**Kick-off memo: pick and decoder for K9 four-track car locks**

Locksmiths called to a car with lost keys need one hand tool that turns the door lock and shows the cuts of its key, so that a new key can be made on the spot. One hand keeps a light torque on the plug while the other works the wafers.

**The lock (given; nominal sizes, not yet checked on a real key blank)**
- The key is reversible: 32 mm from lock face to tip, 9.2 mm wide and 3 mm thick. Two diagonally opposite edges are rebated 0.4 x 1 mm, up to 29 mm from the tip.
- There are seven wafers at 2.5 mm pitch, the deepest 4 mm from the key's tip.
- Each wafer has a sprung ledge in a 1 mm deep track, some in one face of the key and some in the other. The two kinds are pushed opposite ways across the key.
- There are five depths, 0.52 mm apart. The shallowest ledge stands 1.2 mm from the centre line, on the side it is pushed from. A wafer resists with up to 5 N.

**Targets**
- Reach and read all seven wafers in one insertion.
- Depth marks at least 0.7 mm apart, and the right depth shown for any finger force from 0.5 to 2 N.
- No more than 2 N of finger force to move a wafer.
- At least 0.2 Nm on the plug from a 5 N push. Whatever is pushed must stay where it is put.
- Survive a 10 N thumb press on the far end.
- Closed up, fit a case pocket of 150 x 32 x 8 mm.
- Aim for 30 g; 50 g is the limit.
- No rust from wet hands or a damp van.

**Making it**
We are a small precision metalworking shop with over a hundred such models. This one sells 2,000 a year, so dies or moulds for it alone won't pay, and assembly can't depend on hand fitting. It is a mid-priced professional tool: cost matters, but less than a true reading.

**Design reasoning**

### What the lock dictates

The front of the tool must be a copy of the key, hollow enough to hide whatever moves the wafers. Lengths below run from its nose (x), and heights from its back (z).

- **Lift.** The ledges stand from 1.2 mm on one side of the centre line to 1.2 − 4 × 0.52 = −0.9 mm on the other. A feeler resting 1.8 mm out must move 2.7 mm.
- **Torque.** 0.2 Nm from 5 N needs a lever of at least 40 mm.
- **Thumb.** 10 N at the far end bends everything back to the lock.

### Choosing the layout

| Question | Option | At the brief's limits | Choice |
|---|---|---|---|
| Wafers on two faces | One lifter, tool turned over | Must be withdrawn, so the torque is lost | No |
| | Two lifters side by side | All seven in one insertion | Yes |
| Fulcrum | Fixed at x 33.5 | Ratio runs from 45.2/29.5 = 1.5 to 60.2/14.5 = 4.2 as the lifter slides | No |
| | Travels with the lifter | 1.53 at every wafer | Yes |
| Magnification | 1:1 | Marks 0.52 mm apart: too close | No |
| | 2:1 | 14 mm longer, 149 mm drawn back: 1 mm left | No |
| | 1.53:1 | Marks 0.8 mm apart, 135 mm drawn back | Yes |
| Torque lever | Fixed upright | 40 mm high in an 8 mm pocket | No |
| | Folding | Lies over the lifters | Yes |

With a travelling fulcrum the depth lines are straight and parallel, and the position lines are arcs of one radius.

### Four layers in 3 mm

From the back, the sleeve behind the lock face holds a 1 mm plate tongue, a 1 mm arm, 0.06 mm of play and a 0.94 mm roof. A stack of sheets would be simple to cut, but the blade's side walls are only 0.8 mm wide and leave no room for rivets. The body is therefore milled from one bar.

The arms need lanes 10.4 mm wide in all, wider than the blade, so the fulcrum sits just behind the lock face. Each arm carries a 1.52 mm pin in a 1.62 mm groove of the roof. The groove's ends stop the slide 0.4 mm beyond the first and last wafers. Tapered flanks stop the swing on the lane wall or the central rib at 6.0° or more, which gives 29.5 × sin 6.0° = 3.1 mm at the feeler.

### Passing six wafers to touch one

Each arm's stem hides under a rail beside a 3.5 mm window. Only its tip, turned 18°, reaches 0.52 mm into the wafers' track. Arm B is arm A turned over, so one blank serves both faces. Thin lips on the body, 0.3 mm for A and 0.34 mm for B, hold the sprung ledges in front of the resting feelers. Grooves through the nose let the ledges into the window, and a 35° flare leads them in.

The knob is 83.2 mm behind the fulcrum, so a 5 N wafer needs 5 × 29.5/83.2 = 1.8 N. At 2 N the feeler pushes with 5.6 N, and the stem sees 5.64 × 15.5/(1 × 1.9²/6) = 145 MPa.

### A pointer that bends

The stem can be no wider than the rail that hides it, so the arm flexes. I estimate 0.25 mm at the pointer per newton on the knob. The pin's play adds 0.05 × (45.2 + 29.5)/29.5 = 0.13 mm. I set the pointer 0.45 mm short, so that it reads true at about 1.25 N. From 0.5 to 2 N the error is then 0.75 × 0.25 = 0.19 mm either way, against half a line space of 0.4 mm.

### A handle that holds itself

Pushed 10 mm from its end, the handle has a 52.9 mm lever: 5 N gives 0.26 Nm. A slit ending in a round hole makes it a spring fork. Its ears are 0.3 mm a side too close for the body's head, and their friction holds it without a detent. Heels inside the ears land on the body at 93°.

The hinge has two short pins, because one long pin would cross the arms' lanes.

### Pieces, materials and processes

| Piece | Material | Process at 2,000 a year | What it asks of the shape |
|---|---|---|---|
| Body | 420 stainless | Milled from bar, back first; pin seats reamed in a jig; blade and sleeve hardened | Lanes open to the back; round inside corners; studs and pin seats in the soft head |
| Reading plate | 301, full hard, 1 mm | Grid engraved and outline cut in one laser program; holes drilled | One thickness, flat |
| Lifter arm, 2 | 301, full hard, 1 mm | Laser cut, tip bent, pivot hole reamed, working edge ground in a jig that holds the arm by pivot hole and pointer tip | Tip radius of 4 thicknesses |
| Pivot pin, 2 | 301 hard wire | Turned, parted off | A lead-in chamfer |
| Knob, 2 | 304 | Turned, knurled, riveted | A grade soft enough to upset |
| Tension handle | 420, 2 mm | Laser cut, ears curled, drilled, hardened | Curl radius of 1.5 thicknesses |
| Hinge pin, 2 | Bought dowel, 1 m6 x 5, ISO 8734 | None | Seats 0.985 +0.016/0, so 0.001 to 0.023 mm tight |

### Putting it together

1. Press a pivot pin into each arm, flush underneath. Fit the knob and rivet its spigot.
2. Lay arm A into the body drawn back and swung 4°, to clear its lip, and slide it home. Lay in arm B.
3. Lay the plate's tongue over both arms and rivet the body's two studs into its countersinks.
4. Push the fork over the head, tips first, and press in the hinge pins flush with the ears.
5. Try each tool in a reference lock.

### Check against the brief

| Target | Verdict |
|---|---|
| Fit in the keyway | To be tested on a real blank. The shoulder's R0.5 corner also stops the tool short in a sharp-edged keyway: 0.28 mm with 0.05 mm of side clearance, which the slide's spare 0.4 mm takes up |
| Seven wafers, one insertion | To be tested at the deepest cut. 15.8 mm of slide reaches all seven, but a 5 N wafer takes about 0.4 mm of the 3.1 mm of lift in bending and play, which leaves just the 2.7 mm needed. The flare takes ledges resting up to 2.1 mm from the centre line, so try the first lot in a real lock. First sum the lift at the parts' limits; if it falls short, the flanks need more taper and the shank less width, as it too meets the lane wall |
| Marks 0.7 mm apart | Met: 0.8 mm |
| Right depth, 0.5 to 2 N | Missed at the extremes, the rest to be tested. Nominal error is 0.19 mm, which leaves 0.4 − 0.19 = 0.21 mm for making scatter. Unless each arm's working edge is true to its pivot hole and pointer tip, scatter may add 0.28 mm, and the two together, 0.47 mm, pass 0.4 mm. The edge is therefore ground to within 0.03 mm of true, which is 0.03 × 45.2/29.5 = 0.05 mm at the pointer and leaves 0.16 mm for body, pin and grid. Before release, limits for these three must be set and summed to stay within that, the model given them and the edge's, all of which it still lacks, and the arm's bending measured, as the 0.19 mm rests on an estimate |
| 2 N to move a wafer | To be tested: 1.8 N before friction |
| 0.2 Nm from 5 N | Met: 0.26 Nm. Blade strength to be tested |
| Handle stays put | To be tested: estimated friction 11 Nmm, against 4 Nmm of weight |
| 10 N thumb press | Plate neck: 10 × 60.5/(11.8 × 1²/6) = 308 MPa, a third of yield. Blade and riveted studs to be tested; I expect the blade to yield near 30 N. Missed on a knob pressed from behind: the arm should yield at about 7 N, as 10 N gives 10 × 66.2/(3 × 1²/6) = 1,324 MPa. It needs a stop in front of it, as a wider shank would cut the swing |
| Pocket 150 x 32 x 8 mm | Met: 135 x 27.6 x 7 mm, arms drawn right back but swung in. Nothing springs them in, and swung out they span about 46 mm |
| Mass | 50 g limit met; 30 g aim missed. Plate 14 g, handle 13 g, the rest 14 g: about 41 g |
| No rust | All stainless; to be tested, above all on the body's head, as 420 resists rust least when soft. If it stains, the body needs another grade |
| No dies or moulds, no hand fitting | Dies and moulds: met, as every piece is cut, bent, turned or bought. Hand fitting: not shown until limits on strip and body prove that the arms keep some of their 0.06 mm of play |
| Cost | Not costed; each piece must be priced at 2,000 a year |

The 30 g aim loses to stiffness. A 0.5 mm plate saves 7 g, but its neck would see four times the stress, about 1,230 MPa, and yield. A 2 mm plate would pass 50 g. The aim stays open: plate and handle must be lightened away from neck and fork, or the client asked whether 41 g will do.

Other trade-offs I accept:
- With no force on the knob the pointer reads up to 0.45 mm shallow.
- The pivot's 0.10 mm play is nominal, so about half the pins will have slightly more. Finger and wafer press the pin to the same side, which takes it up while reading.
- An arm should yield at about 12 N on its knob against a stuck wafer.

design.py (build123d, millimetres) builds the pieces and their assembly, and ends with product, the parts list, where each made piece names the folder of its shop programs. Its other words: bodies: what moves as one, the first standing still; joins: how the copies of a body hold; joints: a tree, each at 0 in the pose drawn; holds_by: the pair that keeps a setting, or hand, or load; stops: copies that meet at the end of a range; order: each copy with the way it comes from, and how far; show: about six seconds of the product at work; set: formed after fitting; yearly: how many are made in a year; spec: the ratings, loads, sizes and flows of such a product; turn: leaves its place by turning; tolerances: datums, sizes and fits that matter, by piece.

FILE: design.py
from math import asin, atan2, cos, degrees, hypot, radians, sin, sqrt, tan

from build123d import *


# Body: x runs from the nose, z from the back. The blade stands in for a K9 four-track key
BODY_T = 3
BLADE_L, BLADE_W, NOSE_R, SHOULDER_R = 32, 9.2, 0.5, 0.5
SLEEVE_X, SLEEVE_W = 43.5, 12
BODY_L, HEAD_W, HEAD_CHAMFER = 50.5, 18.5, 0.3
CORNER_R = 0.8  # inside corners are left round by the cutter
WINDOW_X, WINDOW_L, WINDOW_W = 1.2, 19.8, 3.5
TRACK_DEPTH = 1  # of the nose grooves and edge rebates
FLARE_X, RAMP_ANGLE = 0.5, 35  # a flare leads the wafers into the nose groove, and a ramp leads them back out
REBATE_W, REBATE_X, REBATE_R = 0.4, 29.5, 2
SHEATH_X, SHEATH_Y = 2, 3.8  # room for the arms under the rails
LANE_X, LANE_Y, STEP_R = 32.8, 5.2, 0.5  # lanes in which the arms swing
RIB_X, RIB_W = 35, 0.6  # rib between the lanes
RELIEF_X, RELIEF_Y, RELIEF_DEPTH = 21.6, 3, 0.6  # room in the roof for feeler B, whose lip keeps the wafers in front of it
UNDERCUT_X, UNDERCUT_D, LIP_T = (5.3, 27), 7.2, 0.3  # sheath A is undercut, so that a lip on the back does the same for feeler A
STUD_X, STUD_Y, STUD_D = 46.1, 6.5, 1.5  # two studs of the body are riveted into the tongue

# Reading plate
PLATE_X, PLATE_END, PLATE_W, PLATE_T, PLATE_R = 50.9, 111, 27, 1, 2.5
NECK_Y, SEAM = 5.9, 0.1  # the tongue is let into the back of the sleeve, and lies on its rib and ledges
WING, STUD_HOLE, STUD_SINK = 1.9, 1.6, 2.6  # metal round each stud, and its countersunk hole
POSITIONS, PITCH = 7, 2.5
LONG_Y, SHORT_Y = 13, 10.6  # where the position lines end
DEPTHS, DEPTH_X, DEPTH_Y, DEPTH_STEP = 5, (77.3, 94), 6.5, 0.8
LEADER_X, LEADER_FAN = (99, 97), 0.9
LINE_W, LINE_DEPTH = 0.2, 0.3

# Lifter arms: the origin is the pivot. B is A turned over, so that each face of the blade has a feeler.
ARM_T, PLAY, CLEAR = 1, 0.06, 0.1  # room over the arms, and beside them
WAFER_X, CUT_Y = 4, 1.2  # the deepest wafer, and the ledge of a cut-1 wafer at its gate
FULCRUM_X, FULCRUM_Y, OVERTRAVEL = 33.5, 2.2, 0.4  # with the feeler at the deepest wafer
FLANK, KNEE_X = 5.7, 1.3  # the flanks taper from the knee by this angle, and stop the swing on wall and rib
STEM_Y, STEM_TAPER = 1.8, (-22.5, -26.5)  # working edge, at rest under the rail, and where the stem narrows
FEELER_L, FEELER_W, FEELER_R, FEELER_ANGLE, FEELER_LEG = 2, 1, 4, 18, 1.05  # tip, turned half way into the track
POINTER_X, POINTER_TIP, POINTER_W = 45.2, 0.2, 1  # spur on the outer edge
POINTER_ROOT, POINTER_NOTCH, NOTCH_R = (19, 28), 41, 0.4  # its long root stiffens the shank
TOUCH = 0.45  # the pointer is set short by what play and bending (0.25 a newton) add at 1.25 N on the knob
SHANK_W, KNOB_X, KNOB_Y, TAIL_ANGLE = 3, 83.2, 8.6, 27
B_DRAWN_BACK = 6

# Pivot pins: each is pressed into its arm and runs in a groove of the roof, whose ends stop the slide.
PIVOT_HOLE, PIVOT_D, PIVOT_L, PIVOT_CHAMFER, GROOVE_W, GROOVE_DEPTH = 1.5, 1.52, 1.5, 0.08, 1.62, 0.52

# Knobs
KNOB_D, KNOB_H, KNOB_CHAMFER = 6, 5, 0.4
KNURLS, KNURL_DEPTH = 24, 0.25
SPIGOT_D, RIVET_HOLE, RIVET_D, RIVET_H = 2.4, 2.6, 3.6, 0.5
SPIGOT_L = ARM_T + RIVET_H * (RIVET_D / SPIGOT_D)**2  # before riveting

# Tension handle
HANDLE_T, HANDLE_Z, HANDLE_END, HANDLE_W, HANDLE_R, EDGE_R = 2, 2.2, 112, 16, 2.5, 0.3
FORK_X, FORK_END, FORK_SLANT, FORK_W, FORK_R = 54.5, 59.3, 2, 23, 1.5
ROOT_R, SLIT_W, SLIT_R, EYE_X, EYE_D = 1, 3, 0.7, 93.4, 9.5
EAR_R, EAR_ANGLE, EAR_END, TIP_R = 3, 40, 1.35, 0.8
GRIP = 0.3  # the slit fork is a friction spring; each ear is drawn free, so far into the sleeve
HEEL_W, HEEL_ANGLE = 0.7, 21.5  # a heel inside the curl of each ear lands on the sleeve as the handle comes upright
FOLDED = -0.18  # degrees: the handle lies on the arms

# Hinge pins, ISO 8734 1 m6 x 5: pressed into the sleeve until flush with the spread ears, in which they turn.
PIN_X, PIN_Z, PIN_D, PIN_L, PIN_CHAMFER = 49.1, 1.7, 1, 5, 0.1
PIN_HOLE, SEAT_D, SEAT_BAND, SEAT_DEPTH = 1.05, 0.985, 0.016, 2.8

ROOF_Z = PLATE_T + ARM_T + PLAY
UNDERCUT_Y = SHEATH_Y - UNDERCUT_D / 2
TRAVEL = (POSITIONS - 1) * PITCH
FEELER_X = WAFER_X + FEELER_L - FULCRUM_X
POINTER_Y = DEPTH_Y - FULCRUM_Y - (STEM_Y - CUT_Y) * POINTER_X / (FULCRUM_X - WAFER_X) - TOUCH
STUD_SHANK = PLATE_T - (STUD_SINK - STUD_D) / 2  # orbital riveting spreads only the end: the shank keeps its play in the hole
STUD_HEAD = (STUD_D**3 + 6 * STUD_D**2 * (PLATE_T - STUD_SHANK))**(1 / 3)  # riveted, it keeps its volume
EAR_Y, EAR_MID, CURL_Z = HEAD_W / 2 - GRIP, EAR_R + HANDLE_T / 2, HANDLE_Z - EAR_R
EAR_FLAT = (CURL_Z + EAR_MID * cos(radians(EAR_ANGLE)) - PIN_Z) / sin(radians(EAR_ANGLE))  # from the curl to the pin
EAR_X = PIN_X + EAR_MID * sin(radians(EAR_ANGLE)) + EAR_FLAT * cos(radians(EAR_ANGLE))
HEEL = Vector(EAR_X - PIN_X, CURL_Z - PIN_Z) + Vector(0, EAR_R + HANDLE_T).rotate(Axis.Z, HEEL_ANGLE)  # its edge, from the pin
OPENING = 180 - degrees(atan2(HEEL.Y, HEEL.X) + asin((BODY_T - PIN_Z) / HEEL.length))


def rounded(corners):
    """A face from corners (x, y) or (x, y, radius)."""
    with BuildSketch(mode=Mode.PRIVATE) as sketch:
        Polygon(*[c[:2] for c in corners], align=None)
        for x, y, radius in (c for c in corners if len(c) == 3):
            fillet(sketch.vertices().sort_by_distance((x, y, 0))[0], radius)
    return sketch.face()


def both_sides(half, near=None):
    """A face about the x axis, from the corners of its far half, nose first; the near half mirrors it unless given."""
    return rounded([(x, -y, *r) for x, y, *r in near or half] + half[::-1])


def body_outline():
    return both_sides([(0, BLADE_W / 2, NOSE_R), (BLADE_L, BLADE_W / 2, SHOULDER_R), (BLADE_L, SLEEVE_W / 2),
                       (SLEEVE_X, SLEEVE_W / 2, CORNER_R), (SLEEVE_X, HEAD_W / 2), (BODY_L, HEAD_W / 2)])


def ramp(x=None, y=None):
    """The corner at x, or at y, on the ramp that leads from the nose groove to the sheath."""
    slope = tan(radians(RAMP_ANGLE))
    x = x or WINDOW_X + (y - WINDOW_W / 2) / slope
    return x, WINDOW_W / 2 + (x - WINDOW_X) * slope, CORNER_R


def track_outline(back):
    """The flared groove through the nose; on the back it opens into sheath B."""
    half, reach = WINDOW_W / 2, 2 * WINDOW_W
    flare = [(FLARE_X - reach, half + reach * tan(radians(RAMP_ANGLE))), (FLARE_X, half)]
    return both_sides([*flare, (reach, half)], [*flare, (WINDOW_X, half), ramp(y=SHEATH_Y), (reach, SHEATH_Y)] if back else None)


def lanes_outline(rear=BODY_L):
    """What lies open to the back: the lanes, sheath B, and sheath A behind its lip."""
    lip = [(SHEATH_X, WINDOW_W / 2, WINDOW_W / 2), (RELIEF_X, WINDOW_W / 2, STEP_R), (RELIEF_X, SHEATH_Y, CORNER_R)]
    lane = [(LANE_X, SHEATH_Y, STEP_R), (LANE_X, LANE_Y, CORNER_R), (rear, LANE_Y)]
    return both_sides(lip + lane, [ramp(x=SHEATH_X), ramp(y=SHEATH_Y), *lane])


def relief_outline():
    return rounded([*[(x, -y, r) for x, y, r in (ramp(x=SHEATH_X), ramp(y=RELIEF_Y))], (RELIEF_X, -RELIEF_Y, CORNER_R),
                    (RELIEF_X, WINDOW_W / 2, CORNER_R), (SHEATH_X, WINDOW_W / 2, CORNER_R)])


def rib_outline():
    return both_sides([(RIB_X, RIB_W / 2), (BODY_L, RIB_W / 2)])


def grooves_outline():
    with BuildSketch(mode=Mode.PRIVATE) as sketch, Locations((FULCRUM_X + TRAVEL / 2, 0)), GridLocations(0, 2 * FULCRUM_Y, 1, 2):
        SlotCenterToCenter(TRAVEL + 2 * OVERTRAVEL, GROOVE_W)
    return sketch.faces()


def window_outline():
    with BuildSketch(mode=Mode.PRIVATE) as sketch, Locations((WINDOW_X + WINDOW_L / 2, 0)):
        SlotOverall(WINDOW_L, WINDOW_W)
    return sketch.face()


def plate_outline():
    lane = LANE_Y - SEAM
    wing = [(STUD_X - WING, lane), (STUD_X - WING, STUD_Y + WING), (STUD_X + WING, STUD_Y + WING), (STUD_X + WING, NECK_Y)]
    return both_sides([(LANE_X + SEAM, lane, CORNER_R - SEAM), *[(x, y, STEP_R) for x, y in wing], (PLATE_X, NECK_Y, CORNER_R),
                       (PLATE_X, PLATE_W / 2, PLATE_R), (PLATE_END, PLATE_W / 2, PLATE_R)])


def studs(z=0):
    return Locations((STUD_X, STUD_Y, z), (STUD_X, -STUD_Y, z))


def make_body(riveted=True):
    with BuildPart() as body:
        extrude(body_outline(), BODY_T)
        chamfer(body.edges().group_by(Axis.X)[-1].sort_by(Axis.Z)[-1], HEAD_CHAMFER)
        extrude(lanes_outline(), ROOF_Z, mode=Mode.SUBTRACT)
        with BuildSketch(Plane.XY.offset(LIP_T)):  # sheath A, over its lip
            SlotCenterPoint((sum(UNDERCUT_X) / 2, UNDERCUT_Y), (UNDERCUT_X[0], UNDERCUT_Y), UNDERCUT_D)
        extrude(amount=ROOF_Z - LIP_T, mode=Mode.SUBTRACT)
        extrude(rib_outline(), ROOF_Z)
        extrude(relief_outline(), ROOF_Z + RELIEF_DEPTH, mode=Mode.SUBTRACT)
        extrude(grooves_outline(), ROOF_Z + GROOVE_DEPTH, mode=Mode.SUBTRACT)
        with BuildSketch():  # seat for the tongue
            add(plate_outline())
            offset(amount=SEAM)
        extrude(amount=PLATE_T, mode=Mode.SUBTRACT)
        extrude(window_outline(), BODY_T, mode=Mode.SUBTRACT)
        for z, side in ((0, 1), (BODY_T - TRACK_DEPTH, -1)):  # the key is reversible
            with BuildSketch(Plane.XY.offset(z)):
                add(track_outline(back=z == 0))
                with Locations((0, side * (BLADE_W / 2 - REBATE_W + REBATE_R))):  # edge rebate
                    SlotCenterToCenter(2 * REBATE_X, 2 * REBATE_R)
            extrude(amount=TRACK_DEPTH, mode=Mode.SUBTRACT)
        for side in (1, -1):  # pin seats
            with Locations(Plane((PIN_X, side * HEAD_W / 2, PIN_Z), z_dir=(0, side, 0))):
                Hole(SEAT_D / 2, SEAT_DEPTH)
        down = (Align.CENTER, Align.CENTER, Align.MAX)
        with studs(PLATE_T):
            Cylinder(STUD_D / 2, STUD_SHANK if riveted else PLATE_T, align=down)
        if riveted:  # the heads seat in the countersinks, which locate the plate
            with studs(PLATE_T - STUD_SHANK):
                Cone(STUD_HEAD / 2, STUD_D / 2, (STUD_HEAD - STUD_D) / 2, align=down)
    return body.part


def grid_lines():
    """Position lines are the paths of the pointers; depth lines run along the plate and end in leaders."""
    radius, lines = hypot(POINTER_X, POINTER_Y), []
    for i in range(POSITIONS):
        with BuildLine(mode=Mode.PRIVATE) as line:
            for side, end in zip((1, -1), (LONG_Y, SHORT_Y) if i % 2 else (SHORT_Y, LONG_Y)):
                ThreePointArc([(FULCRUM_X + i * PITCH + sqrt(radius**2 - (y - FULCRUM_Y)**2), side * y) for y in (0, FULCRUM_Y, end)])
        lines.append(line.wire())
    for i in range(DEPTHS):
        y = DEPTH_Y + i * DEPTH_STEP
        for side in (1, -1):
            with BuildLine(mode=Mode.PRIVATE) as line:
                Polyline([(x, side * y) for x in DEPTH_X] + [(LEADER_X[i % 2], side * (y + (i + 2 - DEPTHS) * LEADER_FAN))])
            lines.append(line.wire())
    return lines


def make_reading_plate():
    strokes = [edge for line in grid_lines() for edge in line.edges()]
    with BuildPart() as plate:
        extrude(plate_outline(), PLATE_T, dir=(0, 0, 1))
        with Locations(Rot(180, 0, 0)), studs():
            CounterSinkHole(STUD_HOLE / 2, STUD_SINK / 2, counter_sink_angle=90)
        with BuildSketch(Plane.XY.offset(PLATE_T)):  # engraved grid
            for stroke in strokes:
                SlotArc(stroke, LINE_W)
        extrude(amount=-LINE_DEPTH, mode=Mode.SUBTRACT)
    return plate.part


def arm_outline(front=FEELER_X, stock=0):
    """An arm from the line x = front to its tail."""
    taper, tail, r = tan(radians(FLANK)), radians(TAIL_ANGLE), KNOB_D / 2
    feeler, stem, back, knee = (y - FULCRUM_Y for y in (STEM_Y, SHEATH_Y - CLEAR, RIB_W / 2 + CLEAR, LANE_Y - CLEAR))
    edge, shank, spur = feeler - stock, back + SHANK_W, POINTER_Y + POINTER_TIP / 2
    across = Vector(-sin(tail), cos(tail)) * r
    outer, inner = Vector(KNOB_X, KNOB_Y) + across, Vector(KNOB_X, KNOB_Y) - across
    with BuildSketch(mode=Mode.PRIVATE) as sketch:
        add(rounded([
            (front, edge), ((back - edge) / taper, edge), (0, back),  # inner edge
            (inner.X - (inner.Y - back) / tan(tail), back, r), (inner.X, inner.Y), (outer.X, outer.Y),  # tail
            (outer.X - (outer.Y - shank) / tan(tail), shank, r),
            (POINTER_NOTCH, shank, NOTCH_R), (POINTER_NOTCH, spur - POINTER_W, NOTCH_R), (POINTER_X, spur - POINTER_TIP),  # pointer
            (POINTER_X, spur), (POINTER_ROOT[1], spur, r), (POINTER_ROOT[0], shank, r),
            ((knee - shank) / taper, shank), (KNEE_X, knee - KNEE_X * taper, CORNER_R), (0, stem, CORNER_R),  # knee
            (STEM_TAPER[0], stem), (STEM_TAPER[1], feeler + FEELER_W), (front, feeler + FEELER_W)]))
        with Locations((KNOB_X, KNOB_Y)):
            Circle(r)
            Circle(RIVET_HOLE / 2, mode=Mode.SUBTRACT)
    return sketch.face()


def make_lifter_arm():
    with BuildPart() as arm:
        extrude(arm_outline(), ARM_T, dir=(0, 0, 1))
        revolve(arm.faces().sort_by(Axis.X)[0], Axis((FEELER_X, 0, -FEELER_R), (0, -1, 0)), FEELER_ANGLE)  # feeler
        extrude(arm.faces().sort_by(Axis.X)[0], FEELER_LEG)
        Hole(PIVOT_HOLE / 2)
    return arm.part


def make_pivot_pin():
    with BuildPart() as pin:
        with BuildSketch():
            Circle(PIVOT_D / 2)
        extrude(amount=PIVOT_L)
        chamfer(pin.edges().sort_by(Axis.Z)[0], PIVOT_CHAMFER)
    return pin.part


def make_knob(riveted=True):
    with BuildPart() as knob:
        with BuildSketch():
            Circle(KNOB_D / 2)
        extrude(amount=KNOB_H)
        chamfer(knob.edges().sort_by(Axis.Z)[-1], KNOB_CHAMFER)
        with BuildSketch(), PolarLocations(KNOB_D / 2, KNURLS):  # straight knurl
            RegularPolygon(KNURL_DEPTH, 4)
        extrude(amount=KNOB_H, mode=Mode.SUBTRACT)
        with BuildSketch():  # spigot
            Circle(SPIGOT_D / 2)
        extrude(amount=-ARM_T if riveted else -SPIGOT_L)
        if riveted:
            with BuildSketch(Plane.XY.offset(-ARM_T)):
                Circle(RIVET_D / 2)
            extrude(amount=-RIVET_H)
    return knob.part


def handle_outline():
    """The flat of the handle, behind its ears."""
    slit = SLIT_W / 2
    with BuildSketch(mode=Mode.PRIVATE) as sketch:
        add(both_sides([(EAR_X, FORK_W / 2), (FORK_END, FORK_W / 2, FORK_R),
                        (FORK_END + FORK_SLANT, HANDLE_W / 2, FORK_R), (HANDLE_END, HANDLE_W / 2, HANDLE_R)]))
        add(both_sides([(EAR_X, EAR_Y), (FORK_X, EAR_Y, ROOT_R), (FORK_X, slit, SLIT_R), (EYE_X, slit)]), mode=Mode.SUBTRACT)
        with Locations((EYE_X, 0)):
            Circle(EYE_D / 2, mode=Mode.SUBTRACT)
    return sketch.face()


def make_tension_handle():
    curl = Axis((EAR_X, 0, CURL_Z), (0, -1, 0))
    with BuildPart() as handle:
        with BuildSketch(Plane.XY.offset(HANDLE_Z)):
            add(handle_outline())
        extrude(amount=HANDLE_T)
        fillet(handle.edges().group_by(Axis.Z)[-1].sort_by(Axis.X)[2:], EDGE_R)  # polished edge
        revolve(handle.faces().group_by(Axis.X)[0], curl, EAR_ANGLE)  # ears
        extrude(handle.faces().sort_by(Axis.X)[:2], EAR_FLAT + EAR_END)
        with BuildSketch(Plane.YZ.offset(EAR_X)), Locations((0, HANDLE_Z + HANDLE_T / 2)):  # heels
            Rectangle(2 * (EAR_Y + EDGE_R), HANDLE_T)
            Rectangle(2 * (EAR_Y - HEEL_W), HANDLE_T, mode=Mode.SUBTRACT)
        revolve(axis=curl, revolution_arc=HEEL_ANGLE)
        with BuildSketch(Plane(Location((PIN_X, 0, PIN_Z), (0, -EAR_ANGLE, 0)))):  # round tips, which lead the fork on
            with Locations((-EAR_END, 0)):
                Rectangle(2 * TIP_R, 2 * FORK_W)
            with GridLocations(0, FORK_W / 2 + EAR_Y, 1, 2):
                RectangleRounded(2 * EAR_END, FORK_W / 2 - EAR_Y, TIP_R, mode=Mode.SUBTRACT)
        extrude(amount=HANDLE_T, both=True, mode=Mode.SUBTRACT)
        with Locations(Plane.XZ * Pos(PIN_X, PIN_Z)):
            Hole(PIN_HOLE / 2)
    return handle.part


def make_hinge_pin():
    with BuildPart() as pin:
        with BuildSketch():
            Circle(PIN_D / 2)
        extrude(amount=PIN_L)
        chamfer(pin.edges().filter_by(GeomType.CIRCLE), PIN_CHAMFER)
    return pin.part


AT_A = (FULCRUM_X, FULCRUM_Y, PLATE_T)
AT_B = (FULCRUM_X + B_DRAWN_BACK, -FULCRUM_Y, PLATE_T)
SLIDE = {arm: [-OVERTRAVEL - back, TRAVEL + OVERTRAVEL - back] for arm, back in (("A", 0), ("B", B_DRAWN_BACK))}
SWING = {arm: FLANK + degrees(CLEAR / (BODY_L - at[0])) for arm, at in (("A", AT_A), ("B", AT_B))}

if __name__ == "__main__":
    lifter, knob, pivot, pin = make_lifter_arm(), make_knob(), make_pivot_pin(), make_hinge_pin()
    assembly = Compound(children=[
        Location() * make_body(),  # Body-1
        Location() * make_reading_plate(),  # Reading plate-1
        Location(AT_A) * lifter,  # Lifter arm A-1
        Location(AT_B) * Location((0, 0, ARM_T), (180, 0, 0)) * lifter,  # Lifter arm B-1
        *[Location(at) * pivot for at in (AT_A, AT_B)],  # Pivot pin
        Location(AT_A) * Pos(KNOB_X, KNOB_Y, ARM_T) * knob,  # Knob-1
        Location(AT_B) * Pos(KNOB_X, -KNOB_Y, ARM_T) * knob,  # Knob-2
        Location() * make_tension_handle(),  # Tension handle-1
        *[Location((PIN_X, s * (FORK_W / 2 + GRIP), PIN_Z), (s * 90, 0, 0)) * pin for s in (1, -1)],  # Hinge pin
    ])

product = {
    "name": "Two-in-one pick and decoder",
    "yearly": 2000,
    "pieces": {
        "Body": {"folder": "body", "material": "stainless steel 420", "finish": "stainless steel", "set": True},
        "Reading plate": {"folder": "reading_plate", "material": "stainless spring steel 301", "finish": "stainless steel"},
        "Lifter arm A": {"folder": "lifter_arm", "material": "stainless spring steel 301", "finish": "stainless steel"},
        "Lifter arm B": {"folder": "lifter_arm", "material": "stainless spring steel 301", "finish": "stainless steel"},
        "Pivot pin": {"folder": "pivot_pin", "material": "stainless spring steel 301", "finish": "stainless steel"},
        "Knob": {"folder": "knob", "material": "stainless steel 304", "finish": "stainless steel", "set": True},
        "Tension handle": {"folder": "tension_handle", "material": "stainless steel 420", "finish": "stainless steel"},
        "Hinge pin": {"bought": "hardened dowel pin 1 m6 x 5, stainless steel C1, ISO 8734", "material": "stainless steel 420",
                      "finish": "stainless steel", "grams": 0.03},
    },
    # The press fit alone holds the hinge pins; their seats lie in the soft head and keep their reamed size.
    "tolerances": {"Body": {"datums": [[SLEEVE_X, 0, BODY_T], [BLADE_L / 2, BLADE_W / 2, BODY_T / 2], [BODY_L, 0, BODY_T / 2]],
                            "features": [{"at": [PIN_X, s * (HEAD_W - SEAT_DEPTH) / 2, PIN_Z], "size": [0, SEAT_BAND]} for s in (1, -1)]}},
    "bodies": {"frame": ["Body-1", "Reading plate-1", "Hinge pin-1", "Hinge pin-2"], "handle": ["Tension handle-1"],
               "lifter A": ["Lifter arm A-1", "Pivot pin-1", "Knob-1"], "lifter B": ["Lifter arm B-1", "Pivot pin-2", "Knob-2"]},
    "joins": [["Body-1", "Reading plate-1", "stake"],  # the studs are riveted orbitally, to below the plate's back
              ["Knob-1", "Lifter arm A-1", "stake"], ["Knob-2", "Lifter arm B-1", "stake"],
              ["Pivot pin-1", "Lifter arm A-1", "press"], ["Pivot pin-2", "Lifter arm B-1", "press"],  # flush with the underside
              ["Hinge pin-1", "Body-1", "press"], ["Hinge pin-2", "Body-1", "press"]],

    "joints": [
        {"name": "handle", "type": "hinge", "on": "frame", "moves": "handle", "at": [PIN_X, 0, PIN_Z], "axis": [0, -1, 0],
         "range": [FOLDED, OPENING], "holds_by": ["Tension handle-1", "Body-1"]},
        {"name": "A", "type": "turn-slide", "on": "frame", "moves": "lifter A", "at": AT_A, "axis": [1, 0, 0], "about": [0, 0, 1],
         "range": {"slide": SLIDE["A"], "turn": [0, SWING["A"]]}, "holds_by": "hand"},
        {"name": "B", "type": "turn-slide", "on": "frame", "moves": "lifter B", "at": AT_B, "axis": [1, 0, 0], "about": [0, 0, -1],
         "range": {"slide": SLIDE["B"], "turn": [0, SWING["B"]]}, "holds_by": "hand"},
    ],
    "stops": [{"joint": "handle", "at": FOLDED, "between": ["Tension handle-1", "Lifter arm B-1"]},
              {"joint": "handle", "at": OPENING, "between": ["Tension handle-1", "Body-1"]},
              *[{"joint": f"{arm}.slide", "at": at, "between": [f"Pivot pin-{n}", "Body-1"]}
                for n, arm in enumerate("AB", 1) for at in SLIDE[arm]],
              *[{"joint": f"{arm}.turn", "at": SWING[arm], "between": [f"Lifter arm {arm}-1", "Body-1"]} for arm in "AB"]],
    "order": [
        {"put": ["Body-1"]},
        *[{"group": f"lifter {arm}", "steps": [{"put": [f"Lifter arm {arm}-1"]},
                                               {"put": [f"Pivot pin-{n}", f"Knob-{n}"], "from": [0, 0, 1], "travel": 5}]}
          for n, arm in enumerate("AB", 1)],
        # Arm A is laid in drawn back and swung, clear of the lip, and then slid home
        {"put": ["@lifter A"], "turn": {"at": AT_A, "axis": [0, 0, 1], "angle": 4}, "path": [[TRAVEL, 0, 0], [0, 0, -10]]},
        {"put": ["@lifter B"], "from": [0, 0, -1], "travel": 10},
        {"put": ["Reading plate-1"], "from": [0, 0, -1], "travel": 10},
        # The ears go on tips first, and the sleeve spreads them
        {"put": ["Tension handle-1"], "from": [cos(radians(EAR_ANGLE)), 0, sin(radians(EAR_ANGLE))], "travel": 12},
        {"put": ["Hinge pin-1"], "from": [0, 1, 0], "travel": 8},
        {"put": ["Hinge pin-2"], "from": [0, -1, 0], "travel": 8},
    ],
    "show": [{"move": {"handle": 90}, "seconds": 1},
             *[{"move": {f"{arm}.{move}": to}, "seconds": 0.35}
               for arm, wafer, lift in (("B", 6, 3.7), ("A", 5, 5.7), ("B", 2, 5.7), ("A", 1, 4.7))
               for move, to in (("slide", SLIDE[arm][0] + OVERTRAVEL + (POSITIONS - wafer) * PITCH), ("turn", lift), ("turn", 0))],
             {"move": {"handle": 0, "A.slide": 0, "B.slide": 0}, "seconds": 1}],
    "spec": {"size": [126, 28, None], "grams": 30,
             "loads": [{"on": "Tension handle-1", "newtons": 5, "way": [0, 1, 0], "at": [HANDLE_END - 10, -HANDLE_W / 2, HANDLE_Z + 1]},
                       {"joint": "A.turn", "newtons": 2}, {"joint": "B.turn", "newtons": 2},
                       {"on": "Reading plate-1", "newtons": 10, "way": [0, 0, -1], "at": [PLATE_END - PLATE_R, 0, PLATE_T]}]},
}
